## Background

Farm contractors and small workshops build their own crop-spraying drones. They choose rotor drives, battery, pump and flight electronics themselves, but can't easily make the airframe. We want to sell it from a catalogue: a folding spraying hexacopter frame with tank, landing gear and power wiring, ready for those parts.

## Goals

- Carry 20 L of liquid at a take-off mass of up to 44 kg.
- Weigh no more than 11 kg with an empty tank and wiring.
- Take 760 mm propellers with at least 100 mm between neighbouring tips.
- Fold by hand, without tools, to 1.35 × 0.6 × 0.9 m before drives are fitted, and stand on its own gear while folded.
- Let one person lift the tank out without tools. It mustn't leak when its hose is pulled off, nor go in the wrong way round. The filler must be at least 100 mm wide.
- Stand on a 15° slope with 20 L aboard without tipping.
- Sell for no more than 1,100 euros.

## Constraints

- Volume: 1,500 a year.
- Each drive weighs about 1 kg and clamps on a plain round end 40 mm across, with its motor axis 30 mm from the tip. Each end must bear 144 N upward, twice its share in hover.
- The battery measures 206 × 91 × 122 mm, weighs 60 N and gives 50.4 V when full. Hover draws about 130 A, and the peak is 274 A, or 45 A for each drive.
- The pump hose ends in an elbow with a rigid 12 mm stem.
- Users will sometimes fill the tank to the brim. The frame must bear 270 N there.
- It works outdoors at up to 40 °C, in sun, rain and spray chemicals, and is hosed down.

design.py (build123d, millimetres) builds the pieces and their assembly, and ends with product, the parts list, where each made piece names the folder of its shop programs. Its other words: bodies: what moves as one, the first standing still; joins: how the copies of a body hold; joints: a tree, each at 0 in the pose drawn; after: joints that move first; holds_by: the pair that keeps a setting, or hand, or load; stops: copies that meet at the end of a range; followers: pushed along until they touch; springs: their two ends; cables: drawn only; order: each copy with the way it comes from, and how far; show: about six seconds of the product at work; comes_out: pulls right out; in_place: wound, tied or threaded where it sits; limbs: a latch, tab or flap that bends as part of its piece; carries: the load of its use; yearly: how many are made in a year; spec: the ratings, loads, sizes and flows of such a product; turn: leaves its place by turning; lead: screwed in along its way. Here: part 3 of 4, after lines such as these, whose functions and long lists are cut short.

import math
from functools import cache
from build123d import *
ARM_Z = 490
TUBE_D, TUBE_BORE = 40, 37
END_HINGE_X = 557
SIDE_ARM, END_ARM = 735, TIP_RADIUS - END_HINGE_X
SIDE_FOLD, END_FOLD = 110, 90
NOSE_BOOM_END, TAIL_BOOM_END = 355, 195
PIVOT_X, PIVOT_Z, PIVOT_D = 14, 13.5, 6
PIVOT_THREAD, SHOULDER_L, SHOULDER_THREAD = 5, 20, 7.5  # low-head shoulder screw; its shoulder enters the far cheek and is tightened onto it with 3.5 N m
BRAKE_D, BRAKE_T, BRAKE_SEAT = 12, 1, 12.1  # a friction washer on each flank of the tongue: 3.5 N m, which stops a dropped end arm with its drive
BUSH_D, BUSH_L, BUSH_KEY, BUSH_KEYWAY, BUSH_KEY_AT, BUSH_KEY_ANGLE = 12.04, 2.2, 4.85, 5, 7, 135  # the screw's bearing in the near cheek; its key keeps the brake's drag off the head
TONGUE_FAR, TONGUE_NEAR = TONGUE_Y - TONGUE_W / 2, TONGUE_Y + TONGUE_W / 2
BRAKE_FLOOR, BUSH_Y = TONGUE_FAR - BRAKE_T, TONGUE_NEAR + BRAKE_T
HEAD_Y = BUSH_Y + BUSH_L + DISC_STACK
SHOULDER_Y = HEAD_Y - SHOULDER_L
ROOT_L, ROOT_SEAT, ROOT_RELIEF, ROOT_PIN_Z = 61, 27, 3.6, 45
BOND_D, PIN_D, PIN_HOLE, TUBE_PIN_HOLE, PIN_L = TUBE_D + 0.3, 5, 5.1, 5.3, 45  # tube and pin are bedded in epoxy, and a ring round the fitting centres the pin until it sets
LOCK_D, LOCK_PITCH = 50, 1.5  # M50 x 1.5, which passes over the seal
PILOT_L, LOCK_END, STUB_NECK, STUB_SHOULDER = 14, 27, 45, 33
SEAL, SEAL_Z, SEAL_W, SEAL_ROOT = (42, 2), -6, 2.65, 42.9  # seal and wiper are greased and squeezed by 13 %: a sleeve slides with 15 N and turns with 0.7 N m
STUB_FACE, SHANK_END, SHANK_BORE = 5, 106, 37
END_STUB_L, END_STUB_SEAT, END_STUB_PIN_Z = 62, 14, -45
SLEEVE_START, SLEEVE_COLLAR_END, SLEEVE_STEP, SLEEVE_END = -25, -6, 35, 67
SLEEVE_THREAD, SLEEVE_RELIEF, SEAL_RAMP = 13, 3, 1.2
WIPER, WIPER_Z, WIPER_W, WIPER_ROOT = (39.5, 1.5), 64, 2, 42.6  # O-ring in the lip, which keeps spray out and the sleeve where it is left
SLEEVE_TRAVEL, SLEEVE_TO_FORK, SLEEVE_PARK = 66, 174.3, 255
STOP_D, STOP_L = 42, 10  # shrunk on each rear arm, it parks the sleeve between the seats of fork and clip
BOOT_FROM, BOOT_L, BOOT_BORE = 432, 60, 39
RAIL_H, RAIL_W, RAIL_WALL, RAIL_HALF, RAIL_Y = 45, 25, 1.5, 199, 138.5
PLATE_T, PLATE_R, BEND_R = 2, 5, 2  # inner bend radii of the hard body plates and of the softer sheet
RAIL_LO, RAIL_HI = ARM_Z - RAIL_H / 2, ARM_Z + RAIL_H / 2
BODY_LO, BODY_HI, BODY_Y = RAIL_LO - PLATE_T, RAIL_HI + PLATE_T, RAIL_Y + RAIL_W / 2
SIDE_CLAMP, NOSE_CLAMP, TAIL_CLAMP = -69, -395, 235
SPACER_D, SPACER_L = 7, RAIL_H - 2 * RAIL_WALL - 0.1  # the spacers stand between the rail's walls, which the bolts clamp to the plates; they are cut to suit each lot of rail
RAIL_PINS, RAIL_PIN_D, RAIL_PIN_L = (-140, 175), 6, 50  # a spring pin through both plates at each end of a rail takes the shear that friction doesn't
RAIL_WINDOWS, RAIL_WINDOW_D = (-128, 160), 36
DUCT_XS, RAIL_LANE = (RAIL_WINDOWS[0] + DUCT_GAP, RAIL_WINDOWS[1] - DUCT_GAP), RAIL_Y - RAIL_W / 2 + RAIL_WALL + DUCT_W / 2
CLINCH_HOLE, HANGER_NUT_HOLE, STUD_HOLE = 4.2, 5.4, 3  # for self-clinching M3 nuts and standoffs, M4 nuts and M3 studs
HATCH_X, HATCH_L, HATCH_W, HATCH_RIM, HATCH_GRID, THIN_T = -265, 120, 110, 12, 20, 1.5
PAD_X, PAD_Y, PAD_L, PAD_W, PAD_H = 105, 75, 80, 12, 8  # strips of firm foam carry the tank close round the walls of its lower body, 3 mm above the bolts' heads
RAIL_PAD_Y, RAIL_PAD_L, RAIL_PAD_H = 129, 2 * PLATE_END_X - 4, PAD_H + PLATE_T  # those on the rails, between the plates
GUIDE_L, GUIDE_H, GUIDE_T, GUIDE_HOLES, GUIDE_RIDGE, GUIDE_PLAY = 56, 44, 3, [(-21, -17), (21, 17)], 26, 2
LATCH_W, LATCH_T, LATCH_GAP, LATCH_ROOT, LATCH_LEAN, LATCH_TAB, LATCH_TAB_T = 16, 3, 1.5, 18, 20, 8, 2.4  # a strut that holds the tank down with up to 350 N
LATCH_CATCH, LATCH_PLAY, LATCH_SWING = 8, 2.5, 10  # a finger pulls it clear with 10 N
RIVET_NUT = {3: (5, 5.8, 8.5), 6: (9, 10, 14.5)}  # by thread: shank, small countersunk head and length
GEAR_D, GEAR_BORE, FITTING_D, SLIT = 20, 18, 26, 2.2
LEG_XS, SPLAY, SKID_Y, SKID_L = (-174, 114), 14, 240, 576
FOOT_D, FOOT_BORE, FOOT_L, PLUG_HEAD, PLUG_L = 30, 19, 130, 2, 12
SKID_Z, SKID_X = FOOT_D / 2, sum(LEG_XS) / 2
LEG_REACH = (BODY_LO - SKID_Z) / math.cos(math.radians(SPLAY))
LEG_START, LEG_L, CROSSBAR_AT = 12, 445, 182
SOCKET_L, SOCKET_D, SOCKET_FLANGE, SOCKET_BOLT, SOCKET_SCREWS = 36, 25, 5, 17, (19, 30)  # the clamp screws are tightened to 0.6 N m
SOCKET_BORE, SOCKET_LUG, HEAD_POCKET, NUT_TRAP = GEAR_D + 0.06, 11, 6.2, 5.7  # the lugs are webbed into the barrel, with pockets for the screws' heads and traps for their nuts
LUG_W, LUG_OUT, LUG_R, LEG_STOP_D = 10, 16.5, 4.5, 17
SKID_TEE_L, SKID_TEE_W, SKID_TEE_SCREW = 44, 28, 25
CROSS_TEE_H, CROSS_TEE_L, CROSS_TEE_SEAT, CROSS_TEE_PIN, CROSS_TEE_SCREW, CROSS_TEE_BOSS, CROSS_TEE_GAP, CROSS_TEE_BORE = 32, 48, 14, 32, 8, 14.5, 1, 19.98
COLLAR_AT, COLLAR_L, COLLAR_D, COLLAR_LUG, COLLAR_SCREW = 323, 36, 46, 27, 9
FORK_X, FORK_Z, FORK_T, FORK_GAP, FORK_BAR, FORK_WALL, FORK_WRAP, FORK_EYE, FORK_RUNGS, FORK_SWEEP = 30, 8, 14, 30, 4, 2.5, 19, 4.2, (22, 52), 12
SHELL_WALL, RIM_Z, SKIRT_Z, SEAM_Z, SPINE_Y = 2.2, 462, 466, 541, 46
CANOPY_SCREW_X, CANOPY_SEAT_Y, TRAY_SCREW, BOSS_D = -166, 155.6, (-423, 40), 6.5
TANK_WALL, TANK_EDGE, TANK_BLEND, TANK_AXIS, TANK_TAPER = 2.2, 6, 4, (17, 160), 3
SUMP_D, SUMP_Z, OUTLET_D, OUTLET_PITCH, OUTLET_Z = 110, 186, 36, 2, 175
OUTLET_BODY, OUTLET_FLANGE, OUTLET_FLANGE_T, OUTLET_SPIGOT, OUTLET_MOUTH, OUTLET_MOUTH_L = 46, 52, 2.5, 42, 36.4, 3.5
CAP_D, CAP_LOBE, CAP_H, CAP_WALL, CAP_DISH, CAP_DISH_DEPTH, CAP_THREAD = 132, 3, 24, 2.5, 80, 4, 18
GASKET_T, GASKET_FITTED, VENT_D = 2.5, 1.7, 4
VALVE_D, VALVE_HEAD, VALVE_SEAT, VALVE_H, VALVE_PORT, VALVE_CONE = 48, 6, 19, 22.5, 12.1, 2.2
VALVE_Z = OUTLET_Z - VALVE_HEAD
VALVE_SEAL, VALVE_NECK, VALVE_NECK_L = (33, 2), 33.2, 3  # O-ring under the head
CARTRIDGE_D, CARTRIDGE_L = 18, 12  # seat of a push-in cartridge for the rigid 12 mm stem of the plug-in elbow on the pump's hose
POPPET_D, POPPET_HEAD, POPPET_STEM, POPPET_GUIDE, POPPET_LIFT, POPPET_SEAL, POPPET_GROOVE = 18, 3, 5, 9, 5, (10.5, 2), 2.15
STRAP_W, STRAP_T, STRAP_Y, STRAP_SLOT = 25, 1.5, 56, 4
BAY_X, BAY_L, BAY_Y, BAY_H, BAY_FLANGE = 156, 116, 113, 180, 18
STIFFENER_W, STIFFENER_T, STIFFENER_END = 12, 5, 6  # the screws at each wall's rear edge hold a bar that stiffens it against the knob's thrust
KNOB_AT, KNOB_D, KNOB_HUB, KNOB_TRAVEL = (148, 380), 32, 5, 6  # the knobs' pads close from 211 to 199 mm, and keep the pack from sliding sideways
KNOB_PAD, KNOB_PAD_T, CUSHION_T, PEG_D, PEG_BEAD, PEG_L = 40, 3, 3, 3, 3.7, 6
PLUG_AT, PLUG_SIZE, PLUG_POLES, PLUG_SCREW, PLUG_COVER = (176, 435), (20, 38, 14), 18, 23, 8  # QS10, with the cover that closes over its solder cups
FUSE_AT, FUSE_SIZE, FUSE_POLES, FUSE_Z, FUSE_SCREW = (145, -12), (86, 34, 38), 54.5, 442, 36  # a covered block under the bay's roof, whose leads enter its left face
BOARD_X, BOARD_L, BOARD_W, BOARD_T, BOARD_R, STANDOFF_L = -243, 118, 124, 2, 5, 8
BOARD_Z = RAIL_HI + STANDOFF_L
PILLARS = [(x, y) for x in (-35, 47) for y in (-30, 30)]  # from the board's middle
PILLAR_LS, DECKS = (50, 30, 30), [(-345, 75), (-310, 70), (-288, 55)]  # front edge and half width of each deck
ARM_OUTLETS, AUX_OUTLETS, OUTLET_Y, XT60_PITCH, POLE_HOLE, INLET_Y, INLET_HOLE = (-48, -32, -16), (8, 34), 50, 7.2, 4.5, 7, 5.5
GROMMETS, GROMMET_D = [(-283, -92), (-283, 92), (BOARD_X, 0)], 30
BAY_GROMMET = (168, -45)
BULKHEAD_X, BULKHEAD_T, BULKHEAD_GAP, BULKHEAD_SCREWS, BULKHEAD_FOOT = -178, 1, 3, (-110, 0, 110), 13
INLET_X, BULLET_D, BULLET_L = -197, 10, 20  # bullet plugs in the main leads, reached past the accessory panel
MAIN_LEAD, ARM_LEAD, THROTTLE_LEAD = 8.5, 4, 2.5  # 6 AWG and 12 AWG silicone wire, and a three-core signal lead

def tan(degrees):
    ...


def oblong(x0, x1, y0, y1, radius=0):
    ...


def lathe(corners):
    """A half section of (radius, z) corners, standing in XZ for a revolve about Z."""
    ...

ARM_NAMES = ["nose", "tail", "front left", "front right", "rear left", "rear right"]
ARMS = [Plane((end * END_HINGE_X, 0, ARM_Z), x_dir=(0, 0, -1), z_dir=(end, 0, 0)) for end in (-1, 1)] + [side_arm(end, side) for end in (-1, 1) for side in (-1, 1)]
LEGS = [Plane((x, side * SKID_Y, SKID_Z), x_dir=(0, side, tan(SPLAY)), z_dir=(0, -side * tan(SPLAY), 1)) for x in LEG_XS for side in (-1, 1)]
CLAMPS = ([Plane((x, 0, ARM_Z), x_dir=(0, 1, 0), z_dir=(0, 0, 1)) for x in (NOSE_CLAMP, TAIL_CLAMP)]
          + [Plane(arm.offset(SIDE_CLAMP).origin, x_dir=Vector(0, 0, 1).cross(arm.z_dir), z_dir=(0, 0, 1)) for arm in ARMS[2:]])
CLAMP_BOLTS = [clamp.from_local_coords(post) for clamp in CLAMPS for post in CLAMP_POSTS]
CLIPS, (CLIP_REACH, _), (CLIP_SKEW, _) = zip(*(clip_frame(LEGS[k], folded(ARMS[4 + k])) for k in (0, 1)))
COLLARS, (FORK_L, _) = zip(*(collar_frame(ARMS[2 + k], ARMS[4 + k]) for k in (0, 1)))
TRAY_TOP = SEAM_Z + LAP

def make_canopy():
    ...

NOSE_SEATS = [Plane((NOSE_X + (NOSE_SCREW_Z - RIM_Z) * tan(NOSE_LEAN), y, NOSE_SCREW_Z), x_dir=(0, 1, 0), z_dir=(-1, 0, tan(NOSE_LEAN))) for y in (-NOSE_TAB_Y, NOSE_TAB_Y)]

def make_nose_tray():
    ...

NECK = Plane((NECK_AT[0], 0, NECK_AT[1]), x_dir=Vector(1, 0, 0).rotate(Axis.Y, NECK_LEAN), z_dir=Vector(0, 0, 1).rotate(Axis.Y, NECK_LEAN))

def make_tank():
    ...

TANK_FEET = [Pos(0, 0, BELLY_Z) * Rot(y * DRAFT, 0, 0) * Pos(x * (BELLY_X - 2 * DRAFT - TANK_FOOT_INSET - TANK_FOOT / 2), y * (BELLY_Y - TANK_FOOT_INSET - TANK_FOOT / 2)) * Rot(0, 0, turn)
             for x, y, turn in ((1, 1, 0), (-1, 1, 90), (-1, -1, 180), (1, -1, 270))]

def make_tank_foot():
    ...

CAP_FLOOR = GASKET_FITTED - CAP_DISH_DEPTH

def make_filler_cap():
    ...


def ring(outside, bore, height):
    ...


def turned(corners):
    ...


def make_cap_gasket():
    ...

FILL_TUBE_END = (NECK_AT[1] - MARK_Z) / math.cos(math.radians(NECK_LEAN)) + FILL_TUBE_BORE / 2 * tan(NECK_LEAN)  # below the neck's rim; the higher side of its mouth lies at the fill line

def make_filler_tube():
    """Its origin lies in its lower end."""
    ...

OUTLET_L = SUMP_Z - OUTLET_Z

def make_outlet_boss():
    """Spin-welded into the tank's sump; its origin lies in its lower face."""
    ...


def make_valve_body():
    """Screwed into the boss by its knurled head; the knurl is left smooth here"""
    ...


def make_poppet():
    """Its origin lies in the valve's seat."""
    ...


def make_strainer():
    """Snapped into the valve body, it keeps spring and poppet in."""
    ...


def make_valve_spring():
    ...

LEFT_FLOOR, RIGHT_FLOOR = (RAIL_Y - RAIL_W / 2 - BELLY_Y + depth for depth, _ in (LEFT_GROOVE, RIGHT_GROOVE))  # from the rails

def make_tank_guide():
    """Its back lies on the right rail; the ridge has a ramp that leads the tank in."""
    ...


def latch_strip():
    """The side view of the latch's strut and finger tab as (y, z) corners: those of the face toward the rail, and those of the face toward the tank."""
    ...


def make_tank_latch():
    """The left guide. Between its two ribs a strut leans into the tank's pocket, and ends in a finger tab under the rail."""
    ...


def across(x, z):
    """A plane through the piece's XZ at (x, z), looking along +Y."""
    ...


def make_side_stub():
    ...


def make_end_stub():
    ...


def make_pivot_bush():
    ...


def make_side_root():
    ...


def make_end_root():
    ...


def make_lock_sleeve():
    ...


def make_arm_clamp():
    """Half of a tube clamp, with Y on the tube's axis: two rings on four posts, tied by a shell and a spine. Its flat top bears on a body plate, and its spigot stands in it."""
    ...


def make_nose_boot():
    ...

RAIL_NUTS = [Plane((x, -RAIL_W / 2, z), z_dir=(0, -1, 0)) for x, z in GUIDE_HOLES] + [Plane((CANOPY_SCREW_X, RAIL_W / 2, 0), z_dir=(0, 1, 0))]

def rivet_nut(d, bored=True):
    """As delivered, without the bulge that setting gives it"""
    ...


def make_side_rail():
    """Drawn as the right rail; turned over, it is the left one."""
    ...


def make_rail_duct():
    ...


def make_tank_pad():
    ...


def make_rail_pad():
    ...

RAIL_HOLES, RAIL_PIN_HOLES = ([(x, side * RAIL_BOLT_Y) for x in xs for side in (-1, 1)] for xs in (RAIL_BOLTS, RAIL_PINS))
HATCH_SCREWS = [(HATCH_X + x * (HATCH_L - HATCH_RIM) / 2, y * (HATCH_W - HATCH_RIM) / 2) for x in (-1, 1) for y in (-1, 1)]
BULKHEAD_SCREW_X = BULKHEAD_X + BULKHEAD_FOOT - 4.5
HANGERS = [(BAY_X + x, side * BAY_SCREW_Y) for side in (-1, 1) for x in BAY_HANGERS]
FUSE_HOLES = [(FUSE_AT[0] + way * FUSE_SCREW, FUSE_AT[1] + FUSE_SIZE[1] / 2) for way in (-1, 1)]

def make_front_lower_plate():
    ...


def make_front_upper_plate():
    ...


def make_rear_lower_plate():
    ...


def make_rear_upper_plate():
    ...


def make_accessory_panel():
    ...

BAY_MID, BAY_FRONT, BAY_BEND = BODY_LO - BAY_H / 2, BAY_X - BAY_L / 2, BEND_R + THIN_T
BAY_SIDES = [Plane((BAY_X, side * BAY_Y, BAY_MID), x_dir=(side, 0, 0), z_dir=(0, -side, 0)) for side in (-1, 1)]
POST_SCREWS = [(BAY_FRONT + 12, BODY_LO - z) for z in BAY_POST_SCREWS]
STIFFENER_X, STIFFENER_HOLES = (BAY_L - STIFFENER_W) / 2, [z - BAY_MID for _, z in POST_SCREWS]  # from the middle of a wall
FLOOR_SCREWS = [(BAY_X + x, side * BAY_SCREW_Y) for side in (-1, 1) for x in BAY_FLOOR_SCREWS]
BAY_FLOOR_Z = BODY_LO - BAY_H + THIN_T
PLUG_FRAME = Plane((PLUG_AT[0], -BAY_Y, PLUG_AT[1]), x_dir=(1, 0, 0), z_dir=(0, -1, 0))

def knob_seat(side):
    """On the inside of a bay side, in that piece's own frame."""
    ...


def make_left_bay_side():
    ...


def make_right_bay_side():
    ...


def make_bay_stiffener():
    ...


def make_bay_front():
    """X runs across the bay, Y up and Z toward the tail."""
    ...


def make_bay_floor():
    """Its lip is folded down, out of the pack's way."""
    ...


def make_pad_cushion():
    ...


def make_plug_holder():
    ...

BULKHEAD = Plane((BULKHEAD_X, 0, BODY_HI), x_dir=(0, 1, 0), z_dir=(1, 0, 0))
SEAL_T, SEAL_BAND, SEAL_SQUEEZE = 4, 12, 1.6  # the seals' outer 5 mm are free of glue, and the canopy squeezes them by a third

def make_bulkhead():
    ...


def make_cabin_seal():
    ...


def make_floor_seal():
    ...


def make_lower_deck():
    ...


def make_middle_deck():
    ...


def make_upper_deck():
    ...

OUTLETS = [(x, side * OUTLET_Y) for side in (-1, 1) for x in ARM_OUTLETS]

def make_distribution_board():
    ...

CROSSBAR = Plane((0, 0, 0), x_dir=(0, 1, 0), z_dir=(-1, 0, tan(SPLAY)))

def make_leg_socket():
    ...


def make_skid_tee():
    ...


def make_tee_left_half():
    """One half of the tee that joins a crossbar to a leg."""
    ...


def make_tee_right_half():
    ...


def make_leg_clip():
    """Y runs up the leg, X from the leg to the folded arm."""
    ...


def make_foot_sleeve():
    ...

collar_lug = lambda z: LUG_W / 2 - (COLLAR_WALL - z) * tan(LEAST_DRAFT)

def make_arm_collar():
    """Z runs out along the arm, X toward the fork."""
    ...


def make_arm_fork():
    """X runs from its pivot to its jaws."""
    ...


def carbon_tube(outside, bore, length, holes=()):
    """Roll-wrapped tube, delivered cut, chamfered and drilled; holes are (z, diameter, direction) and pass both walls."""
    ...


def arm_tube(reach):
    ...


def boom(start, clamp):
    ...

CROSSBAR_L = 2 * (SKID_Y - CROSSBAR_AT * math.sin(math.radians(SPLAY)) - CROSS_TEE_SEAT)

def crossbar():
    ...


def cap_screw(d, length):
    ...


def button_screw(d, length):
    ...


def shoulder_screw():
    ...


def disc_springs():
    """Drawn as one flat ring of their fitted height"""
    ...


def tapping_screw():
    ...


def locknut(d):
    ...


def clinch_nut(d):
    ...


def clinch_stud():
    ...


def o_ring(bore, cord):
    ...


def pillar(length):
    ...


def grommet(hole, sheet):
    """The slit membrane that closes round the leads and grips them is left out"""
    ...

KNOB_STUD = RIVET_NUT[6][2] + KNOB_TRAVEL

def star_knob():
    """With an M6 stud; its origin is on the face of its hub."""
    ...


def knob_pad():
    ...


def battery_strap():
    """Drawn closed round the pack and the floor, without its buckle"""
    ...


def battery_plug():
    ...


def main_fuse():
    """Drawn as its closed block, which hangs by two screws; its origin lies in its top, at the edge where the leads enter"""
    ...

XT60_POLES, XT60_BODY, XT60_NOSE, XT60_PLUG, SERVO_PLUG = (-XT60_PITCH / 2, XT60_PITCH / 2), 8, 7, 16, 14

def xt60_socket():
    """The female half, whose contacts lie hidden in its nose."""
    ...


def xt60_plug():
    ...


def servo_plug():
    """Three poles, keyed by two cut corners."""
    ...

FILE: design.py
def bullet(male):
    """One half of a pair of 8 mm bullets in its insulating sleeve, from its mating face to its solder cup."""
    r, pin = BULLET_D / 2, -10 if male else 10
    return turned([(0, pin), (4, pin), (4, 0), (r, 0), (r, BULLET_L), (0, BULLET_L)])


def cartridge():
    """Its release collar stands out below; the barbs that bite into its seat are left off"""
    r, bore = CARTRIDGE_D / 2, VALVE_PORT / 2
    return turned([(bore, -3.5), (r + 3, -3.5), (r + 3, -2), (r - 1.5, -2), (r - 1.5, 0), (r, 0), (r, CARTRIDGE_L), (bore, CARTRIDGE_L)])


def end_plug():
    """Its ribs, which are larger than the bore, are drawn pressed flat"""
    return turned([(0, -PLUG_L), (GEAR_BORE / 2 - 1, -PLUG_L), (GEAR_BORE / 2, 1 - PLUG_L), (GEAR_BORE / 2, 0), (GEAR_D / 2, 0), (GEAR_D / 2, PLUG_HEAD, 1), (0, PLUG_HEAD)])


def umbrella_valve():
    return turned([(0, -1.2), (4, -1.2), (7, -0.3), (7, 0), (VENT_D / 2, 0), (VENT_D / 2, CAP_WALL), (VENT_D / 2 + 0.5, CAP_WALL), (1, CAP_WALL + 2.5), (0, CAP_WALL + 2.5)])


def dowel():
    r = PIN_D / 2
    return turned([(0, 0), (r - 0.5, 0), (r, 0.5), (r, PIN_L - 0.5), (r - 0.5, PIN_L), (0, PIN_L)])


def spring_pin():
    """Delivered 0.4 larger than its hole, and drawn as it sits there with the slot nearly shut"""
    r, bore = RAIL_PIN_D / 2, RAIL_PIN_D / 2 - 0.75
    with BuildPart() as pin:
        revolve(lathe([(bore, 0), (r - 0.3, 0), (r, 1), (r, RAIL_PIN_L - 1), (r - 0.3, RAIL_PIN_L), (bore, RAIL_PIN_L)]), Axis.Z)
        extrude(oblong(-0.25, 0.25, 0, r), amount=RAIL_PIN_L, mode=Mode.SUBTRACT)
    return pin.part


# Places

OVER, SIDES = Rot(180, 0, 0), (-1, 1)
HINGES = [arm.location for arm in ARMS]
REACHES = [END_ARM] * 2 + [SIDE_ARM] * 4
BOOM_ENDS = (NOSE_BOOM_END, TAIL_BOOM_END)
SLACK_WAVES, SLACK_PITCH, SLACK_SWING = 9, 28, 22  # 110 mm of spare lead in each arm: folding takes 50, and the plugs draw 90 out of the tube
LEAD_X, LEAD_Y, TIP_PLUG = -9, XT60_PITCH / 2, 20  # the leads' lane in an arm, and how far their plugs lie inside its end
PLUS, MINUS, THROTTLE = 1, -1, 2.7  # the place of each lead in an arm's bundle, in half pitches
ROWS = (0, 0, 2, 2, 1, 1)  # the row of each arm's outlet on the board


def upright(points, z):
    return [Pos(x, y, z) for x, y in points]


def hanging(points, z):
    return [Pos(x, y, z) * OVER for x, y in points]


def sideways(x, y, z):
    """A place at the left or right of the body that looks outward."""
    return Plane((x, y, z), x_dir=(1, 0, 0), z_dir=(0, y, 0)).location


def bolted(holes):
    """The places of screws and of their nuts, for holes given as (middle, half the grip)."""
    return [at * Pos(0, 0, half) for at, half in holes], [at * Pos(0, 0, -half) * OVER for at, half in holes]


def leg_holes(leg):
    """The clamp screws of one leg: at its socket, its crossbar tee and its skid tee."""
    return ([(leg.offset(LEG_REACH).location * across(LUG_OUT, -z).location * Rot(0, 0, 30), SOCKET_LUG / 2) for z in SOCKET_SCREWS]
            + [(leg.offset(CROSSBAR_AT).location * across(LUG_OUT, way * CROSS_TEE_SCREW).location, LUG_W / 2) for way in SIDES]
            + [(leg.location * Plane.YZ.location * Pos(way * LUG_OUT, SKID_TEE_SCREW), LUG_W / 2) for way in SIDES])


LEG_BOLT_XS = [x + way * SOCKET_BOLT for x in LEG_XS for way in SIDES]
FRAME_HOLES = [(p.X, p.Y) for p in CLAMP_BOLTS] + [at for at in RAIL_HOLES if at[0] not in LEG_BOLT_XS]
LEG_HOLES = [at for at in RAIL_HOLES if at[0] in LEG_BOLT_XS]
FRAME_BOLTS, LEG_BOLTS = upright(FRAME_HOLES, BODY_HI), upright(LEG_HOLES, BODY_HI)
FRAME_NUTS = hanging(FRAME_HOLES, BODY_LO) + hanging(LEG_HOLES, BODY_LO - SOCKET_FLANGE)
CLAMP_SCREWS, CLAMP_NUTS = bolted([hole for leg in LEGS for hole in leg_holes(leg)]
                                  + [(clip.location * Pos(-LUG_OUT, 0), LUG_W / 2) for clip in CLIPS]
                                  + [(collar.location * across(-COLLAR_LUG, z).location, collar_lug(z)) for collar in COLLARS for z in (-COLLAR_SCREW, COLLAR_SCREW)])
CROSSBAR_SCREWS, CROSSBAR_NUTS = bolted([(leg.offset(CROSSBAR_AT).location * Pos(CROSSBAR.offset(CROSS_TEE_PIN).origin) * across(0, 0).location, CROSS_TEE_BOSS) for leg in LEGS])
FORK_PIVOTS = [collar.location * across(FORK_X, FORK_Z).location for collar in COLLARS]
FORKS = [collar.location * Pos(FORK_X, 0, FORK_Z) * Rot(0, 90, 0) for collar in COLLARS]
FORK_BOLTS, FORK_NUTS = bolted([(pivot, FORK_GAP / 2 + FORK_BAR) for pivot in FORK_PIVOTS])
CROSSBAR_Z = LEGS[0].offset(CROSSBAR_AT).origin.Z

SKID_ENDS = [Plane((SKID_X + end * SKID_L / 2, side * SKID_Y, SKID_Z), z_dir=(end, 0, 0)).location for end in SIDES for side in SIDES]
PIVOTS = [hinge * across(PIVOT_X, PIVOT_Z).location for hinge in HINGES]
BRAKES = [pivot * Pos(0, 0, y) for y in (BRAKE_FLOOR, TONGUE_NEAR) for pivot in PIVOTS]
BUSHES, DISCS, PIVOT_SCREWS = ([pivot * Pos(0, 0, y) for pivot in PIVOTS] for y in (BUSH_Y, BUSH_Y + BUSH_L, HEAD_Y))
PINS = [hinge * across(0, z).offset(-PIN_L / 2).location for hinges, z in ((HINGES, ROOT_PIN_Z), (HINGES[:2], END_STUB_PIN_Z)) for hinge in hinges]
GUIDES = [Plane((0, side * (RAIL_Y - RAIL_W / 2), ARM_Z), x_dir=(side, 0, 0), z_dir=(0, -side, 0)).location for side in SIDES]
GUIDE_SCREWS = [guide * Pos(*at, GUIDE_T) for guide in GUIDES for at in GUIDE_HOLES]
RAILS = [Pos(0, -RAIL_Y, ARM_Z) * OVER, Pos(0, RAIL_Y, ARM_Z)]
RIVET_NUTS = [rail * seat.location for rail in RAILS for seat in RAIL_NUTS]
RAIL_GROMMETS = [sideways(x, side * (RAIL_Y - RAIL_W / 2 + RAIL_WALL), ARM_Z) * OVER for side in SIDES for x in RAIL_WINDOWS]
CANOPY_SCREWS = [sideways(CANOPY_SCREW_X, side * CANOPY_SEAT_Y, ARM_Z) for side in SIDES]
NOSE_SCREWS, PANEL_SCREWS = [seat.location for seat in NOSE_SEATS], hanging(HATCH_SCREWS, BODY_LO - THIN_T)
TRAY_SCREWS = hanging([(TRAY_SCREW[0], side * TRAY_SCREW[1]) for side in SIDES], TRAY_TOP - SHELL_WALL)
BAY_SCREWS = [sideways(x, side * BAY_Y, z) for side in SIDES for x, z in POST_SCREWS]
STIFFENERS = [wall.location * Pos(side * STIFFENER_X, 0, THIN_T) for wall, side in zip(BAY_SIDES, SIDES)]
STIFFENER_SCREWS = [bar * Pos(0, y, -THIN_T) * OVER for bar in STIFFENERS for y in STIFFENER_HOLES]
BAY_NUTS = hanging(FLOOR_SCREWS, BODY_LO - BAY_H)
HANGER_SCREWS, HANGER_NUTS = upright(HANGERS, RAIL_LO), hanging(HANGERS, BODY_LO - THIN_T)
HOLDER_SCREWS = [PLUG_FRAME.location * Pos(0, way * PLUG_SCREW, -THIN_T) * OVER for way in SIDES]
FUSE_SCREWS = upright(FUSE_HOLES, RAIL_LO)
KNOB_NUTS = [wall.location * knob_seat(side).location for wall, side in zip(BAY_SIDES, SIDES)]
KNOBS = [nut * Pos(0, 0, -RIVET_NUT[6][2]) * OVER for nut in KNOB_NUTS]
CUSHIONS = [nut * Pos(0, 0, KNOB_TRAVEL + KNOB_PAD_T) for nut in KNOB_NUTS]
STACK = [(BOARD_X + x, y) for x, y in PILLARS]
LEVELS = [BOARD_Z + BOARD_T + sum(PILLAR_LS[:k]) + k * THIN_T for k in range(4)]  # the top of the board and of each deck
BULKHEAD_HOLES = [(BULKHEAD_SCREW_X, y) for y in BULKHEAD_SCREWS]
CABIN_SCREWS = upright(STACK, LEVELS[3]) + upright(BULKHEAD_HOLES, BODY_HI + BULKHEAD_T)
PRESS_NUTS = {"Front lower plate-1": upright(HATCH_SCREWS, RAIL_LO) + [screw * Pos(0, 0, -SHELL_WALL - PLATE_T) * OVER for screw in NOSE_SCREWS],
              "Front upper plate-1": hanging(BULKHEAD_HOLES, RAIL_HI), "Bay front-1": [screw * Pos(0, 0, -2 * THIN_T) * OVER for screw in BAY_SCREWS]}
INLETS = [Plane((INLET_X, pole * INLET_Y, ARM_Z + 2), z_dir=(pole, 0, 0)).location for pole in (PLUS, MINUS)]  # plus and minus face opposite ways
SOCKETS = upright([(BOARD_X + x, y) for x, y in OUTLETS], LEVELS[0])
TIP_PLUGS = [hinge * Pos(LEAD_X, 0, reach - TIP_PLUG - XT60_NOSE - XT60_BODY) for hinge, reach in zip(HINGES, REACHES)]
THROTTLE_PLUGS = [hinge * Pos(LEAD_X, THROTTLE * LEAD_Y, reach - TIP_PLUG - SERVO_PLUG) * Rot(0, 0, 90) for hinge, reach in zip(HINGES, REACHES)]
THROTTLE_PLUGS += [Plane((GROMMETS[0][0] + 10 * (row - 1), SIDES[k % 2] * 55, LEVELS[1] + 1.3), x_dir=(0, 0, -1), z_dir=(0, -SIDES[k % 2], 0)).location for k, row in enumerate(ROWS)]
SEAT_Z = VALVE_Z + VALVE_SEAT
GASKET_SINK = (GASKET_FITTED - GASKET_T) / 2

if __name__ == "__main__":
    m3_screw, rail_screw, m3_nut, m4_nut, clamp_screw, tapping = button_screw(3, 6), button_screw(3, 12), locknut(3), locknut(4), cap_screw(3, 16), tapping_screw()
    frame_bolt, leg_bolt, hanger_screw, fork_bolt, crossbar_screw = cap_screw(4, 55), cap_screw(4, 60), button_screw(4, 8), button_screw(4, 45), cap_screw(3, 35)
    end_tube, side_tube, leg_tube, skid_tube = arm_tube(END_ARM), arm_tube(SIDE_ARM), carbon_tube(GEAR_D, GEAR_BORE, LEG_L), carbon_tube(GEAR_D, GEAR_BORE, SKID_L)
    spacer, standoff, pin, pivot_screw, plug = ring(SPACER_D, 4.3, SPACER_L), ring(CLINCH_HOLE, 3, STANDOFF_L), dowel(), shoulder_screw(), xt60_plug()
    assembly = Compound(children=[
        Pos(0, 0, BODY_LO) * make_front_lower_plate(),  # Front lower plate-1
        Pos(0, 0, BODY_LO) * make_rear_lower_plate(),  # Rear lower plate-1
        Pos(0, 0, RAIL_HI) * make_front_upper_plate(),  # Front upper plate-1
        Pos(0, 0, RAIL_HI) * make_rear_upper_plate(),  # Rear upper plate-1
        *[place * make_side_rail() for place in RAILS],  # Side rail
        *[place * rivet_nut(3) for place in RIVET_NUTS],  # Rivet nut
        *[place * spacer for place in upright(RAIL_HOLES, RAIL_LO + RAIL_WALL)],  # Crush spacer
        *[place * spring_pin() for place in upright(RAIL_PIN_HOLES, BODY_LO)],  # Rail pin
        *[Pos(0, side * RAIL_LANE, ARM_Z) * make_rail_duct() for side in SIDES],  # Rail duct
        *[place * grommet(RAIL_WINDOW_D, RAIL_WALL) for place in RAIL_GROMMETS],  # Rail grommet
        *[place * clinch_nut(3) for places in PRESS_NUTS.values() for place in places],  # Press nut
        *[clamp.location * turn * make_arm_clamp() for turn in (OVER, Location()) for clamp in CLAMPS],  # Arm clamp
        *[place * frame_bolt for place in FRAME_BOLTS],  # Frame bolt
        *[place * leg_bolt for place in LEG_BOLTS],  # Leg bolt
        *[place * m4_nut for place in FRAME_NUTS],  # Frame nut
        Pos(HATCH_X, 0, BODY_LO - THIN_T) * make_accessory_panel(),  # Accessory panel-1
        *[place * m3_screw for place in PANEL_SCREWS],  # Panel screw, thread lock
        GUIDES[0] * make_tank_latch(),  # Tank latch-1
        GUIDES[1] * make_tank_guide(),  # Tank guide-1
        *[place * rail_screw for place in GUIDE_SCREWS],  # Guide screw, thread lock
        *[Pos(x * PAD_X, y * PAD_Y, BODY_HI) * Rot(0, 0, 90) * make_tank_pad() for x in SIDES for y in SIDES],  # Tank pad
        *[Pos(0, side * RAIL_PAD_Y, RAIL_HI) * make_rail_pad() for side in SIDES],  # Rail pad
        HINGES[0] * Pos(0, 0, NOSE_BOOM_END - END_HINGE_X) * boom(NOSE_BOOM_END, NOSE_CLAMP),  # Nose boom-1
        HINGES[1] * Pos(0, 0, TAIL_BOOM_END - END_HINGE_X) * boom(TAIL_BOOM_END, TAIL_CLAMP),  # Tail boom-1
        HINGES[0] * Pos(0, 0, BOOT_FROM - END_HINGE_X) * make_nose_boot(),  # Nose boot-1
        *[hinge * make_end_stub() for hinge in HINGES[:2]],  # End stub
        *[hinge * make_side_stub() for hinge in HINGES[2:]],  # Side stub
        *[hinge * Pos(0, 0, SEAL_Z) * o_ring(SEAL_ROOT, SEAL[1]) for hinge in HINGES],  # Hinge seal
        *[hinge * make_end_root() for hinge in HINGES[:2]],  # End root
        *[hinge * make_side_root() for hinge in HINGES[2:]],  # Side root
        *[hinge * Pos(0, 0, ROOT_SEAT) * end_tube for hinge in HINGES[:2]],  # End arm tube
        *[hinge * Pos(0, 0, ROOT_SEAT) * side_tube for hinge in HINGES[2:]],  # Side arm tube
        *[place * pin for place in PINS],  # Tube pin
        *[place * ring(BRAKE_D, PIVOT_D, BRAKE_T) for place in BRAKES],  # Friction washer
        *[place * make_pivot_bush() for place in BUSHES],  # Pivot bush
        *[place * disc_springs() for place in DISCS],  # Disc springs
        *[place * pivot_screw for place in PIVOT_SCREWS],  # Pivot screw, thread lock
        *[hinge * make_lock_sleeve() for hinge in HINGES],  # Lock sleeve
        *[hinge * Pos(0, 0, WIPER_Z) * o_ring(*WIPER) for hinge in HINGES],  # Sleeve wiper
        *[hinge * Pos(0, 0, SLEEVE_END + SLEEVE_PARK) * ring(STOP_D, TUBE_D, STOP_L) for hinge in HINGES[4:]],  # Sleeve stop
        *[collar.location * make_arm_collar() for collar in COLLARS],  # Arm collar
        *[place * make_arm_fork() for place in FORKS],  # Arm fork
        *[place * fork_bolt for place in FORK_BOLTS],  # Fork bolt
        *[place * m4_nut for place in FORK_NUTS],  # Fork nut
        *[leg.offset(LEG_REACH).location * make_leg_socket() for leg in LEGS],  # Leg socket
        *[leg.offset(LEG_START).location * leg_tube for leg in LEGS],  # Leg
        *[leg.offset(CROSSBAR_AT).location * make_tee_left_half() for leg in LEGS],  # Tee left half
        *[leg.offset(CROSSBAR_AT).location * make_tee_right_half() for leg in LEGS],  # Tee right half
        *[leg.location * make_skid_tee() for leg in LEGS],  # Skid tee
        *[Pos(x, -CROSSBAR_L / 2, CROSSBAR_Z) * across(0, 0).location * crossbar() for x in LEG_XS],  # Crossbar
        *[end * OVER * skid_tube for end in SKID_ENDS[:2]],  # Skid
        *[end * OVER * make_foot_sleeve() for end in SKID_ENDS],  # Foot sleeve
        *[end * end_plug() for end in SKID_ENDS],  # End plug
        *[clip.location * make_leg_clip() for clip in CLIPS],  # Leg clip
        *[place * clamp_screw for place in CLAMP_SCREWS],  # Clamp screw
        *[place * m3_nut for place in CLAMP_NUTS],  # Clamp nut
        *[place * crossbar_screw for place in CROSSBAR_SCREWS],  # Crossbar screw
        *[place * m3_nut for place in CROSSBAR_NUTS],  # Crossbar nut
        BAY_SIDES[0].location * make_left_bay_side(),  # Left bay side-1
        BAY_SIDES[1].location * make_right_bay_side(),  # Right bay side-1
        Plane.YZ.offset(BAY_FRONT).location * Pos(0, BAY_MID) * make_bay_front(),  # Bay front-1
        Pos(BAY_X, 0, BAY_FLOOR_Z) * make_bay_floor(),  # Bay floor-1
        *[place * m3_screw for place in BAY_SCREWS],  # Bay screw, thread lock
        *[place * make_bay_stiffener() for place in STIFFENERS],  # Bay stiffener
        *[place * m3_screw for place in STIFFENER_SCREWS],  # Stiffener screw, thread lock
        *[place * clinch_stud() for place in hanging(FLOOR_SCREWS, BAY_FLOOR_Z + THIN_T)],  # Floor stud
        *[place * m3_nut for place in BAY_NUTS],  # Floor nut
        *[place * hanger_screw for place in HANGER_SCREWS],  # Hanger screw, thread lock
        *[place * clinch_nut(4) for place in HANGER_NUTS],  # Hanger nut
        *[place * star_knob() for place in KNOBS],  # Battery knob
        *[place * Pos(0, 0, -KNOB_STUD) * knob_pad() for place in KNOBS],  # Knob pad
        *[place * make_pad_cushion() for place in CUSHIONS],  # Pad cushion
        *[place * rivet_nut(6) for place in KNOB_NUTS],  # Knob nut
        *[Pos(BAY_X, side * STRAP_Y, BAY_FLOOR_Z) * battery_strap() for side in SIDES],  # Battery strap
        PLUG_FRAME.location * make_plug_holder(),  # Plug holder-1
        PLUG_FRAME.location * battery_plug(),  # Battery plug-1
        *[place * tapping for place in HOLDER_SCREWS],  # Holder screw
        Pos(*FUSE_AT, BODY_LO) * main_fuse(),  # Main fuse-1
        *[place * tapping for place in FUSE_SCREWS],  # Fuse screw
        *[place * grommet(GROMMET_D, PLATE_T) for place in upright(GROMMETS, RAIL_HI) + upright([BAY_GROMMET], BODY_LO)],  # Grommet
        *[place * standoff for place in upright(STACK, RAIL_HI)],  # Board standoff
        Pos(BOARD_X, 0, BOARD_Z) * make_distribution_board(),  # Distribution board-1
        *[place * xt60_socket() for place in SOCKETS],  # Board socket
        *[place * Pos(0, 0, XT60_BODY) * plug for place in SOCKETS],  # Board plug
        *[place * xt60_socket() for place in TIP_PLUGS],  # Drive plug
        *[place * servo_plug() for place in THROTTLE_PLUGS],  # Throttle plug
        *[place * bullet(False) for place in INLETS],  # Inlet socket
        *[place * OVER * bullet(True) for place in INLETS],  # Inlet plug
        *[place * pillar(PILLAR_LS[0]) for place in upright(STACK, LEVELS[0])],  # Long pillar
        *[place * pillar(PILLAR_LS[1]) for z in LEVELS[1:3] for place in upright(STACK, z)],  # Short pillar
        Pos(BOARD_X, 0, LEVELS[1] - THIN_T) * make_lower_deck(),  # Lower deck-1
        Pos(BOARD_X, 0, LEVELS[2] - THIN_T) * make_middle_deck(),  # Middle deck-1
        Pos(BOARD_X, 0, LEVELS[3] - THIN_T) * make_upper_deck(),  # Upper deck-1
        BULKHEAD.location * make_bulkhead(),  # Bulkhead-1
        BULKHEAD.offset(-SEAL_T).location * make_cabin_seal(),  # Cabin seal-1
        Pos(0, 0, BODY_HI) * make_floor_seal(),  # Floor seal-1
        *[place * m3_screw for place in CABIN_SCREWS],  # Cabin screw, thread lock
        Location() * make_canopy(),  # Canopy-1
        Location() * make_nose_tray(),  # Nose tray-1
        *[place * tapping for place in TRAY_SCREWS],  # Tray screw
        *[place * rail_screw for place in CANOPY_SCREWS],  # Canopy screw, nylon patch
        *[place * m3_screw for place in NOSE_SCREWS],  # Nose screw, nylon patch
        Location() * make_tank(),  # Tank-1
        *[place * make_tank_foot() for place in TANK_FEET],  # Tank foot
        NECK.offset(-FILL_TUBE_END).location * make_filler_tube(),  # Filler tube-1
        NECK.location * make_filler_cap(),  # Filler cap-1
        NECK.offset(GASKET_SINK).location * make_cap_gasket(),  # Cap gasket-1
        NECK.offset(CAP_FLOOR).location * umbrella_valve(),  # Cap vent-1
        Pos(0, 0, OUTLET_Z) * make_outlet_boss(),  # Outlet boss-1
        Pos(0, 0, VALVE_Z) * make_valve_body(),  # Valve body-1
        Pos(0, 0, OUTLET_Z + VALVE_NECK_L / 2) * o_ring(*VALVE_SEAL),  # Valve seal-1
        Pos(0, 0, VALVE_Z) * cartridge(),  # Hose cartridge-1
        Pos(0, 0, SEAT_Z) * make_strainer(),  # Strainer-1
        Pos(0, 0, SEAT_Z) * make_poppet(),  # Poppet-1
        Pos(0, 0, SEAT_Z - POPPET_SEAL[1] / 2) * o_ring(*POPPET_SEAL),  # Poppet seal-1
        Pos(0, 0, SEAT_Z + POPPET_HEAD) * make_valve_spring(),  # Valve spring-1
    ])

UP, DOWN = (0, 0, 1), (0, 0, -1)


def xyz(point):
    return [round(v, 4) for v in Vector(point)]


def axis_of(place):
    return Plane(place).z_dir


def copies(piece, numbers):
    return [f"{piece}-{k + 1}" for k in (range(numbers) if isinstance(numbers, int) else numbers)]


def put(names, way, travel):
    return {"put": [names] if isinstance(names, str) else names, "from": xyz(way), "travel": travel}


def driven(piece, places, travel, numbers=None):
    """Screws or nuts go on along their own axes: one step for each way that they come from."""
    ways = {}
    for k in range(len(places)) if numbers is None else numbers:
        ways.setdefault(tuple(xyz(axis_of(places[k]))), []).append(k)
    return [put(copies(piece, same), way, travel) for way, same in ways.items()]


def press_nuts(sheet):
    """The numbers of one sheet's press nuts."""
    return [k for k, owner in enumerate(owner for owner, places in PRESS_NUTS.items() for _ in places) if owner == sheet]


def nuts_pressed(sheet):
    return driven("Press nut", sum(PRESS_NUTS.values(), []), 6, press_nuts(sheet))


def clamped(numbers):
    return driven("Clamp screw", CLAMP_SCREWS, 20, numbers) + driven("Clamp nut", CLAMP_NUTS, 10, numbers)


def group(name, steps, way, travel):
    return [{"group": name, "steps": steps}, put("@" + name, way, travel)]


def thread(male, d, pitch, start, end):
    return {"male": male, "d": d, "pitch": pitch, "from": xyz(start), "to": xyz(end)}


def made(names, material, finish, **more):
    return {name: {"folder": name.lower().replace(" ", "_"), "material": material, "finish": finish, **more} for name in names.split(", ")}


def carbon(name, outside, bore, length):
    grams = round(math.pi / 4 * (outside ** 2 - bore ** 2) * length * 1.55e-3)
    return {name: {"bought": f"carbon fibre tube {outside} x {bore} x {length:.0f}", "material": "carbon fibre", "finish": "#1b1c1e plastic", "grams": grams}}


def pillar_piece(length):
    return {"bought": f"hexagon pillar M3 x {length}, male and female, with nylon patch", "material": "aluminium", "finish": "aluminium",
            "threads": [thread(True, 3, 0.5, (0, 0, 0), (0, 0, -6)), thread(False, 3, 0.5, (0, 0, length), (0, 0, length - 8))]}


STUBS = copies("End stub", 2) + copies("Side stub", 4)
ROOTS = copies("End root", 2) + copies("Side root", 4)
TUBES = copies("End arm tube", 2) + copies("Side arm tube", 4)
BOOMS, LEG_CLIPS, BAY_WALLS = ["Nose boom-1", "Tail boom-1"], copies("Leg clip", 2), ["Left bay side-1", "Right bay side-1"]
DECK_NAMES, HANDS = ["Lower deck-1", "Middle deck-1", "Upper deck-1"], ["left", "right"]
FOLDS = [END_FOLD] * 2 + [SIDE_FOLD] * 4
LOCK_TURNS = 8
SLEEVE_RUNS = [END_ARM - SLEEVE_START] * 2 + [SLEEVE_TO_FORK] * 2 + [SLEEVE_PARK] * 2  # off the tube, up to the stowed fork, or up to the stop
GUIDE_NAMES = ["Tank latch-1", "Tank guide-1"]
IN_BAY = [k for k, (x, y) in enumerate(FRAME_HOLES) if abs(x - BAY_X) < BAY_L / 2 and abs(y) < BAY_Y]  # the frame nuts under the bay's roof
CLIP_SCREW, COLLAR_SCREWS = 24, [(26, 27), (28, 29)]  # where these begin among the clamp screws


def arm_copies(k):
    """The two plugs lie in the tube on their leads until the buyer fits a drive, and are drawn fixed there"""
    names = [ROOTS[k], TUBES[k], *copies("Friction washer", (k, 6 + k))] + [f"{piece}-{k + 1}" for piece in ("Tube pin", "Pivot bush", "Disc springs", "Pivot screw, thread lock", "Drive plug", "Throttle plug")]
    names += [f"Sleeve stop-{k - 3}"] * (k > 3)
    if k in (2, 3):
        names += [f"{piece}-{k - 1}" for piece in ("Arm collar", "Fork bolt", "Fork nut")] + copies("Clamp screw", COLLAR_SCREWS[k - 2]) + copies("Clamp nut", COLLAR_SCREWS[k - 2])
    return names


def rail_steps(k):
    """A rail gets its spacers, duct, nuts, grommets and guide on the bench; a setting rod takes the spacers in from its ends."""
    spacers = lambda end: copies("Crush spacer", [j for j, (x, y) in enumerate(RAIL_HOLES) if x * end > 0 and y * SIDES[k] > 0])
    steps = [{"put": [f"Side rail-{k + 1}"]}, *[put(spacers(end), (end, 0, 0), 110) for end in SIDES], put(f"Rail duct-{k + 1}", (1, 0, 0), RAIL_HALF - DUCT_XS[0] + 5),
             *driven("Rivet nut", RIVET_NUTS, 12, range(3 * k, 3 * k + 3)), *driven("Rail grommet", RAIL_GROMMETS, 12, (2 * k, 2 * k + 1)),
             put(GUIDE_NAMES[k], axis_of(GUIDES[k]), 20), *driven("Guide screw, thread lock", GUIDE_SCREWS, 15, (2 * k, 2 * k + 1))]
    return group(f"{HANDS[k]} rail", steps, UP, 60)


def bay_side_steps(k):
    """The battery plug comes with its leads and their bullets, which go through the wall, the grommets and the rail ahead of it; the plus lead is parted for the fuse."""
    steps = [{"put": [BAY_WALLS[k]]}, *driven("Hanger nut", HANGER_NUTS, 6, range(3 * k, 3 * k + 3)), *driven("Knob nut", KNOB_NUTS, 20, [k]), *driven("Battery knob", KNOBS, 25, [k]),
             put(f"Knob pad-{k + 1}", axis_of(CUSHIONS[k]), 10), *driven("Pad cushion", CUSHIONS, 10, [k])]
    steps += [put("Battery plug-1", PLUG_FRAME.z_dir, 20), put("Plug holder-1", PLUG_FRAME.z_dir, 25), *driven("Holder screw", HOLDER_SCREWS, 15)] if k == 0 else []
    return group(f"{HANDS[k]} bay side", steps, (0, SIDES[k], 0), 30)


def boom_steps(k):
    out = ARMS[k].z_dir
    steps = [{"put": [BOOMS[k]]}] + [put("Nose boot-1", out, 130)] * (k == 0) + [put(STUBS[k], out, 60), *driven("Tube pin", PINS, 50, [6 + k])]
    return group(f"{ARM_NAMES[k]} boom", steps, UP, 60)


def trestle_steps(end):
    """Two legs with their crossbar and fittings, which come up ahead of the bay and move back under their bolts."""
    steps = [{"put": [f"Crossbar-{end + 1}"]}]
    for k in (2 * end, 2 * end + 1):
        up, along = LEGS[k].z_dir, LEGS[k].y_dir
        steps += [put(f"Tee left half-{k + 1}", -along, 20), put(f"Leg-{k + 1}", along, 30), put(f"Tee right half-{k + 1}", along, 20),
                  *driven("Crossbar screw", CROSSBAR_SCREWS, 40, [k]), *driven("Crossbar nut", CROSSBAR_NUTS, 12, [k])]
        steps += [put(LEG_CLIPS[k], up, 150), *clamped([CLIP_SCREW + k])] if end == 0 else []
        steps += [put(f"Leg socket-{k + 1}", up, 45), put(f"Skid tee-{k + 1}", -up, 45), *clamped(range(6 * k, 6 * k + 4))]
    name = f"{('front', 'rear')[end]} trestle"
    return [{"group": name, "steps": steps}, {"put": ["@" + name], "path": [[0, 0, -15], [-60, 0, 0], [0, 0, -30]]}]


def arm_steps(k):
    out = ARMS[k].z_dir
    steps = [{"put": [ROOTS[k]]}, put(TUBES[k], out, 50), *driven("Tube pin", PINS, 50, [k]), *driven("Friction washer", BRAKES, 35, [k])]
    steps = [put(f"Hinge seal-{k + 1}", out, 40), *group(f"{ARM_NAMES[k]} arm", steps, out, 30),
             *driven("Friction washer", BRAKES, 25, [6 + k]), *driven("Pivot bush", BUSHES, 25, [k]), *driven("Disc springs", DISCS, 20, [k]), *driven("Pivot screw, thread lock", PIVOT_SCREWS, 40, [k]),
             *group(f"{ARM_NAMES[k]} sleeve", [{"put": [f"Lock sleeve-{k + 1}"]}, put(f"Sleeve wiper-{k + 1}", out, 15)], out, REACHES[k] + 40),
             put([f"Drive plug-{k + 1}", f"Throttle plug-{k + 1}"], out, TIP_PLUG + 30)]
    steps += [put(f"Sleeve stop-{k - 3}", out, SIDE_ARM - SLEEVE_PARK)] * (k > 3)
    if k in (2, 3):
        j = k - 2
        steps += [put(f"Arm collar-{j + 1}", out, SIDE_ARM - COLLAR_AT + 30), *clamped(COLLAR_SCREWS[j]), put(f"Arm fork-{j + 1}", -out, 40),
                  *driven("Fork bolt", FORK_BOLTS, 50, [j]), *driven("Fork nut", FORK_NUTS, 12, [j])]
    return steps


def lead(d, pole, corners, arm=None):
    """A lead along corners, which it rounds at more than three diameters; beyond an arm's joint face it moves with that arm."""
    points, radius = [Vector(c) for c in corners], 3.2 * max(d, ARM_LEAD)
    ways = [(b - a).normalized() for a, b in zip(points, points[1:])]
    through = [(points[0], ways[0])]
    for at, into, out in zip(points[1:], ways, ways[1:]):
        back = radius * tan(into.get_angle(out) / 2)
        crown = [(at + (out - into).normalized() * (math.hypot(back, radius) - radius), (into + out).normalized())] if back > radius else []
        through += [(at - into * back, into), *crown, (at + out * back, out)] if back > 0.5 else [(at, out)]
    body = lambda p: f"{ARM_NAMES[arm]} arm" if arm is not None and ARMS[arm].to_local_coords(p).Z > 0 else "frame"
    finish = {PLUS: "red rubber", MINUS: "black rubber", THROTTLE: "grey rubber"}[pole]
    return {"d": d, "finish": finish, "through": [[body(p), xyz(p), xyz(way)] for p, way in through + [(points[-1], ways[-1])]]}


def through_rail(side, z, aside=0):
    """In at a rail's front window, along its duct, so far outside the middle, and out at its rear window."""
    lane = RAIL_LANE + aside
    slant = lane - (RAIL_Y - RAIL_W / 2 + RAIL_WALL / 2) - aside * math.sqrt(2)
    front, rear = RAIL_WINDOWS[0] + slant, RAIL_WINDOWS[1] - slant
    return [(x, side * y, z) for x, y in ((front - 26, lane - 26), (front, lane), (rear, lane), (rear + 17, lane - 17))]

def arm_lead(k, pole):
    """From its plug on the board or on the lower deck, down through a grommet and out along arm k."""
    side, row = SIDES[k % 2], ROWS[k]
    x, y, cups = BOARD_X + ARM_OUTLETS[row], side * OUTLET_Y + pole * XT60_PITCH / 2, LEVELS[0] + XT60_BODY + XT60_PLUG + 2
    outer = pole * side
    top, drop = cups + 16 - 2.5 * outer, (GROMMETS[0][0] + 6 * (row - 1), side * (GROMMETS[1][1] - 3 * outer))
    lane = lambda z, x=LEAD_X: ARMS[k].from_local_coords((x, pole * LEAD_Y, z))
    mouth = BOOM_ENDS[k] - END_HINGE_X if k < 2 else -SHANK_END
    z = {1: ARM_Z + 4 + 2 * pole, 4: ARM_Z - 10 + 2 * pole, 5: ARM_Z - 10 + 2 * pole}.get(k, lane(0).Z)
    if pole == THROTTLE:
        start, cup, drop = THROTTLE_PLUGS[6 + k].position, THROTTLE_PLUGS[k].position, (drop[0], side * (GROMMETS[1][1] + 8))
        corners = [start, (*drop, start.Z), (*drop, z)]
    else:
        cup = (TIP_PLUGS[k] * Pos(0, pole * LEAD_Y, -3)).position
        corners = [(x, y, cups), (x, y, top), (*drop, top), (*drop, z)]
    if k == 0:
        corners += [lane(mouth - 40)]
    elif k in (2, 3):
        corners += [(-250, side * 16, z), lane(mouth - 50)]
    else:
        in_duct = (z, 0) if k == 1 else (ARM_Z - 6.5, 0) if pole == THROTTLE else (ARM_Z - 9.8, pole * 2.1)
        corners += [(-262, side * 36, z), (-165, side * 30, z), *through_rail(side, *in_duct)]
        corners += [lane(mouth - 45)] if k == 1 else [(145, side * 34, z), lane(mouth - 35)]
    swings = [LEAD_X, *(SLACK_SWING * (-1) ** wave for wave in range(SLACK_WAVES)), LEAD_X]
    slack = [lane(ROOT_L + wave * SLACK_PITCH, x) for wave, x in enumerate(swings)]
    corners += [lane(mouth), lane(-STUB_FACE - 5), lane(ROOT_SEAT + 5), *slack, cup - ARMS[k].z_dir * 30, cup]
    return lead(THROTTLE_LEAD if pole == THROTTLE else ARM_LEAD, pole, corners, k)


def main_leads(pole):
    """From the board's inlet down to a bullet plug, and from there through the left rail to the battery plug, the plus lead by way of the fuse."""
    (_, y, z), cup, apart = INLETS[pole == MINUS].position, BULLET_L - 2, pole * MAIN_LEAD / 2
    turn, high, end = -146 + apart, ARM_Z + 3.3 + apart, PLUG_AT[1] + pole * PLUG_POLES / 2
    drop = (BAY_GROMMET[0] + apart, BAY_GROMMET[1])
    plug = (PLUG_AT[0], PLUG_COVER - 1 - BAY_Y, end)
    ends = [[(*drop, end), plug]]
    if pole == PLUS:
        far, face = FUSE_AT[0] - FUSE_POLES / 2, FUSE_AT[1] + 1
        ends = [[(*drop, FUSE_Z), (drop[0], face, FUSE_Z)], [(far, face, FUSE_Z), (far, -50, FUSE_Z), (PLUG_AT[0], -82, end), plug]]
    return [lead(MAIN_LEAD, pole, [(BOARD_X, y, BOARD_Z), (BOARD_X, y, z), (INLET_X - cup, y, z)]),
            lead(MAIN_LEAD, pole, [(INLET_X + cup, y, z), (turn, y, z), (turn, -55, high), *through_rail(-1, high), (*drop, high), *ends[0]]),
            *[lead(MAIN_LEAD, pole, run) for run in ends[1:]]]


def jaw(name, copy, place, centre, way, back, root, spring, start):
    """One jaw of a clip, from its back to its tip, which springs open about its root as the tube passes."""
    y0, y1 = sorted((start, way * TUBE_D))
    return {"name": f"{name} jaw {'a' if way > 0 else 'b'}", "of": copy, "box": [[centre + back, y0, -FORK_T], [centre + TUBE_D, y1, FORK_T]],
            "at": xyz((place * Pos(centre + root[0], root[1])).position), "axis": xyz(axis_of(place) * way), "range": [0, spring]}


CLIP_ROOTS = {-1: (-23, 2.3), 1: (-20, 11.2)}  # on either side of the ribs
JAWS = [(jaw(f"{HANDS[k]} clip", LEG_CLIPS[k], CLIPS[k].location, CLIP_REACH, way, -26, root, 4.3, root[1]), TUBES[4 + k]) for k in range(2) for way, root in CLIP_ROOTS.items()]
JAWS += [(jaw(f"{HANDS[k]} fork", f"Arm fork-{k + 1}", FORKS[k], FORK_L, way, -12, (-12, way * 18), 5, way * 10), TUBES[4 + k]) for k in range(2) for way in SIDES]
LATCH = {"name": "tank latch", "of": "Tank latch-1", "box": [[-LATCH_W / 2 - 0.2, -GUIDE_L, -1], [LATCH_W / 2 + 0.2, LATCH_ROOT - 1, RIGHT_FLOOR]],
         "at": xyz((GUIDES[0] * Pos(0, LATCH_ROOT, latch_strip()[0][1][1] + LATCH_T / 2)).position), "axis": xyz(Plane(GUIDES[0]).x_dir), "range": [0, LATCH_SWING]}
ANODISED, ZINC_FLAKE, BLACK, RUBBER = "black anodised", "black zinc flake", "#1e1f21 plastic", "black rubber"
LOCK_THREAD = [thread(True, LOCK_D, LOCK_PITCH, (0, 0, -PILOT_L), (0, 0, -LOCK_END))]
PIVOT_TAP = [thread(False, PIVOT_THREAD, 0.8, (PIVOT_X, SHOULDER_Y, PIVOT_Z), (PIVOT_X, -18, PIVOT_Z))]

# Sold as a bare frame: its hinges are worked by hand, and the buyer fits rotor drives, battery, pump and avionics.
product = {
    "name": "Folding agricultural spraying hexacopter frame, 20 L",
    "yearly": 1500,
    "pieces": {
        **made("Front lower plate, Rear lower plate, Front upper plate, Rear upper plate", "aluminium 6061-T6", ANODISED),
        **made("Accessory panel, Bulkhead, Left bay side, Right bay side, Bay front, Bay floor", "aluminium 5052-H32", ANODISED),
        **made("Side rail", "aluminium 6063-T6", ANODISED),
        **made("Bay stiffener", "aluminium 6063-T6", ANODISED, threads=[thread(False, 3, 0.5, (0, y, 0), (0, y, STIFFENER_T)) for y in STIFFENER_HOLES]),
        **made("Rail duct", "PBT-GF30", "grey plastic"),
        **made("Arm clamp, Leg socket", "aluminium A380", "black paint"),
        **made("End stub, Side stub", "aluminium 7075-T6", ANODISED, threads=LOCK_THREAD),
        **made("End root, Side root", "aluminium 7075-T6", ANODISED, threads=PIVOT_TAP),
        **made("Pivot bush", "sintered stainless steel", "stainless steel"),
        **made("Lock sleeve", "aluminium 6061-T6", ANODISED, threads=[thread(False, LOCK_D, LOCK_PITCH, (0, 0, SLEEVE_START), (0, 0, SLEEVE_START + SLEEVE_THREAD))]),
        **made("Tee left half, Tee right half, Skid tee, Leg clip, Arm collar, Plug holder", "PA6-GF30", BLACK),
        **made("Arm fork, Tank guide", "PA6", BLACK),
        **made("Tank latch", "acetal (POM)", BLACK),
        **made("Nose boot", "rubber EPDM", RUBBER),
        **made("Lower deck, Middle deck, Upper deck", "phenolic laminate", "black plastic"),
        **made("Cabin seal, Floor seal, Cap gasket, Foot sleeve, Pad cushion, Tank pad, Rail pad", "foam", "black foam"),  # closed-cell EPDM
        **made("Distribution board", "FR4", "green"),
        **made("Canopy", "ASA", "#ee1218 plastic"),
        **made("Nose tray", "ASA", BLACK),
        **made("Tank, Filler tube", "HDPE", "#dcdcde plastic"),
        **made("Outlet boss", "HDPE", "#dcdcde plastic", threads=[thread(False, OUTLET_D, OUTLET_PITCH, (0, 0, OUTLET_MOUTH_L), (0, 0, OUTLET_L + TANK_WALL))]),
        **made("Tank foot", "HDPE", BLACK),
        **made("Filler cap", "PP", "#e8141a plastic"),
        **made("Valve body", "acetal (POM)", "light grey plastic", threads=[thread(True, OUTLET_D, OUTLET_PITCH, (0, 0, VALVE_H), (0, 0, VALVE_HEAD + VALVE_NECK_L))]),
        **made("Poppet, Strainer", "acetal (POM)", "white plastic"),
        **made("Valve spring", "stainless steel 304", "stainless steel"),
        **carbon("Nose boom", TUBE_D, TUBE_BORE, END_HINGE_X - END_STUB_SEAT - NOSE_BOOM_END),
        **carbon("Tail boom", TUBE_D, TUBE_BORE, END_HINGE_X - END_STUB_SEAT - TAIL_BOOM_END),
        **carbon("End arm tube", TUBE_D, TUBE_BORE, END_ARM - ROOT_SEAT),
        **carbon("Side arm tube", TUBE_D, TUBE_BORE, SIDE_ARM - ROOT_SEAT),
        **carbon("Leg", GEAR_D, GEAR_BORE, LEG_L),
        **carbon("Crossbar", GEAR_D, GEAR_BORE, CROSSBAR_L),
        **carbon("Skid", GEAR_D, GEAR_BORE, SKID_L),
        **{name: {"bought": size, "finish": ZINC_FLAKE} for name, size in (
            ("Frame bolt", "ISO4762 M4x55"), ("Leg bolt", "ISO4762 M4x60"), ("Fork bolt", "ISO7380 M4x45"), ("Hanger screw, thread lock", "ISO7380 M4x8"), ("Frame nut", "ISO10511 M4"),
            ("Fork nut", "ISO10511 M4"), ("Clamp screw", "ISO4762 M3x16"), ("Crossbar screw", "ISO4762 M3x35"), ("Clamp nut", "ISO10511 M3"), ("Crossbar nut", "ISO10511 M3"),
            ("Guide screw, thread lock", "ISO7380 M3x12"), ("Canopy screw, nylon patch", "ISO7380 M3x12"), ("Nose screw, nylon patch", "ISO7380 M3x6"), ("Floor nut", "ISO10511 M3"),
            ("Panel screw, thread lock", "ISO7380 M3x6"), ("Bay screw, thread lock", "ISO7380 M3x6"), ("Stiffener screw, thread lock", "ISO7380 M3x6"), ("Cabin screw, thread lock", "ISO7380 M3x6"))},
        **{name: {"bought": f"blind rivet nut M{d}, small head", "material": "stainless steel", "finish": "stainless steel",
                  "threads": [thread(False, d, pitch, (0, 0, 0), (0, 0, -RIVET_NUT[d][2]))]} for name, d, pitch in (("Rivet nut", 3, 0.5), ("Knob nut", 6, 1))},
        **{name: {"bought": "TAPPING 2.9x9.5", "finish": "stainless steel"} for name in ("Tray screw", "Holder screw", "Fuse screw")},
        "Press nut": {"bought": "CLINCH M3"},
        "Floor stud": {"bought": "STUD M3x8"},
        "Hanger nut": {"bought": "CLINCH M4"},
        "Board standoff": {"bought": "STANDOFF M3x8"},
        "Tube pin": {"bought": "ISO2338 5x45", "finish": "stainless steel"},
        "Rail pin": {"bought": f"slotted spring pin ISO 13337, {RAIL_PIN_D} x {RAIL_PIN_L}", "material": "stainless spring steel 301", "finish": "stainless steel"},
        "Hinge seal": {"bought": "ORING 42x2", "material": "silicone", "finish": "red rubber"},
        "Sleeve wiper": {"bought": "ORING 39.5x1.5", "material": "rubber EPDM"},
        "Poppet seal": {"bought": "ORING 10.5x2", "material": "rubber FKM"},
        "Valve seal": {"bought": "ORING 33x2", "material": "rubber FKM"},
        "Hose cartridge": {"bought": "push-in cartridge for 12 mm tube and stems", "material": "acetal (POM)", "finish": "light grey plastic", "grams": 4},
        "Pivot screw, thread lock": {"bought": f"low-head shoulder screw {PIVOT_D} x {SHOULDER_L}, M5, class 12.9", "material": "alloy steel 42CrMo4", "finish": ZINC_FLAKE,
                                     "threads": [thread(True, PIVOT_THREAD, 0.8, (0, 0, -SHOULDER_L), (0, 0, -SHOULDER_L - SHOULDER_THREAD))]},
        "Friction washer": {"bought": f"ground friction washer {BRAKE_D} x {PIVOT_D} x {BRAKE_T}", "material": "phenolic laminate", "finish": "brown plastic"},
        "Disc springs": {"bought": "disc spring 12 x 6.2 x 0.6, two opposed packs of three", "material": "stainless spring steel 301", "finish": "stainless steel"},
        "Sleeve stop": {"bought": "adhesive-lined shrink band 50/17 x 10", "material": "LDPE", "finish": BLACK},
        "Crush spacer": {"bought": f"spacer {SPACER_D} x 4.3 x {SPACER_L:g}", "material": "aluminium", "finish": "aluminium"},
        "Long pillar": pillar_piece(PILLAR_LS[0]),
        "Short pillar": pillar_piece(PILLAR_LS[1]),
        "Battery knob": {"bought": "star knob 32, M6 x 20, with nylon patch and a socket for a swivel pad", "material": "PA6", "finish": BLACK, "grams": 14,
                         "threads": [thread(True, 6, 1, (0, 0, 0), (0, 0, -KNOB_STUD))]},
        "Knob pad": {"bought": "snap-in swivel pad 40 x 3 for M6", "material": "PA6", "finish": BLACK},
        "Battery strap": {"bought": "hook-and-loop cinch strap 25 x 550, with non-slip face", "material": "fabric", "finish": "black fabric", "grams": 16},
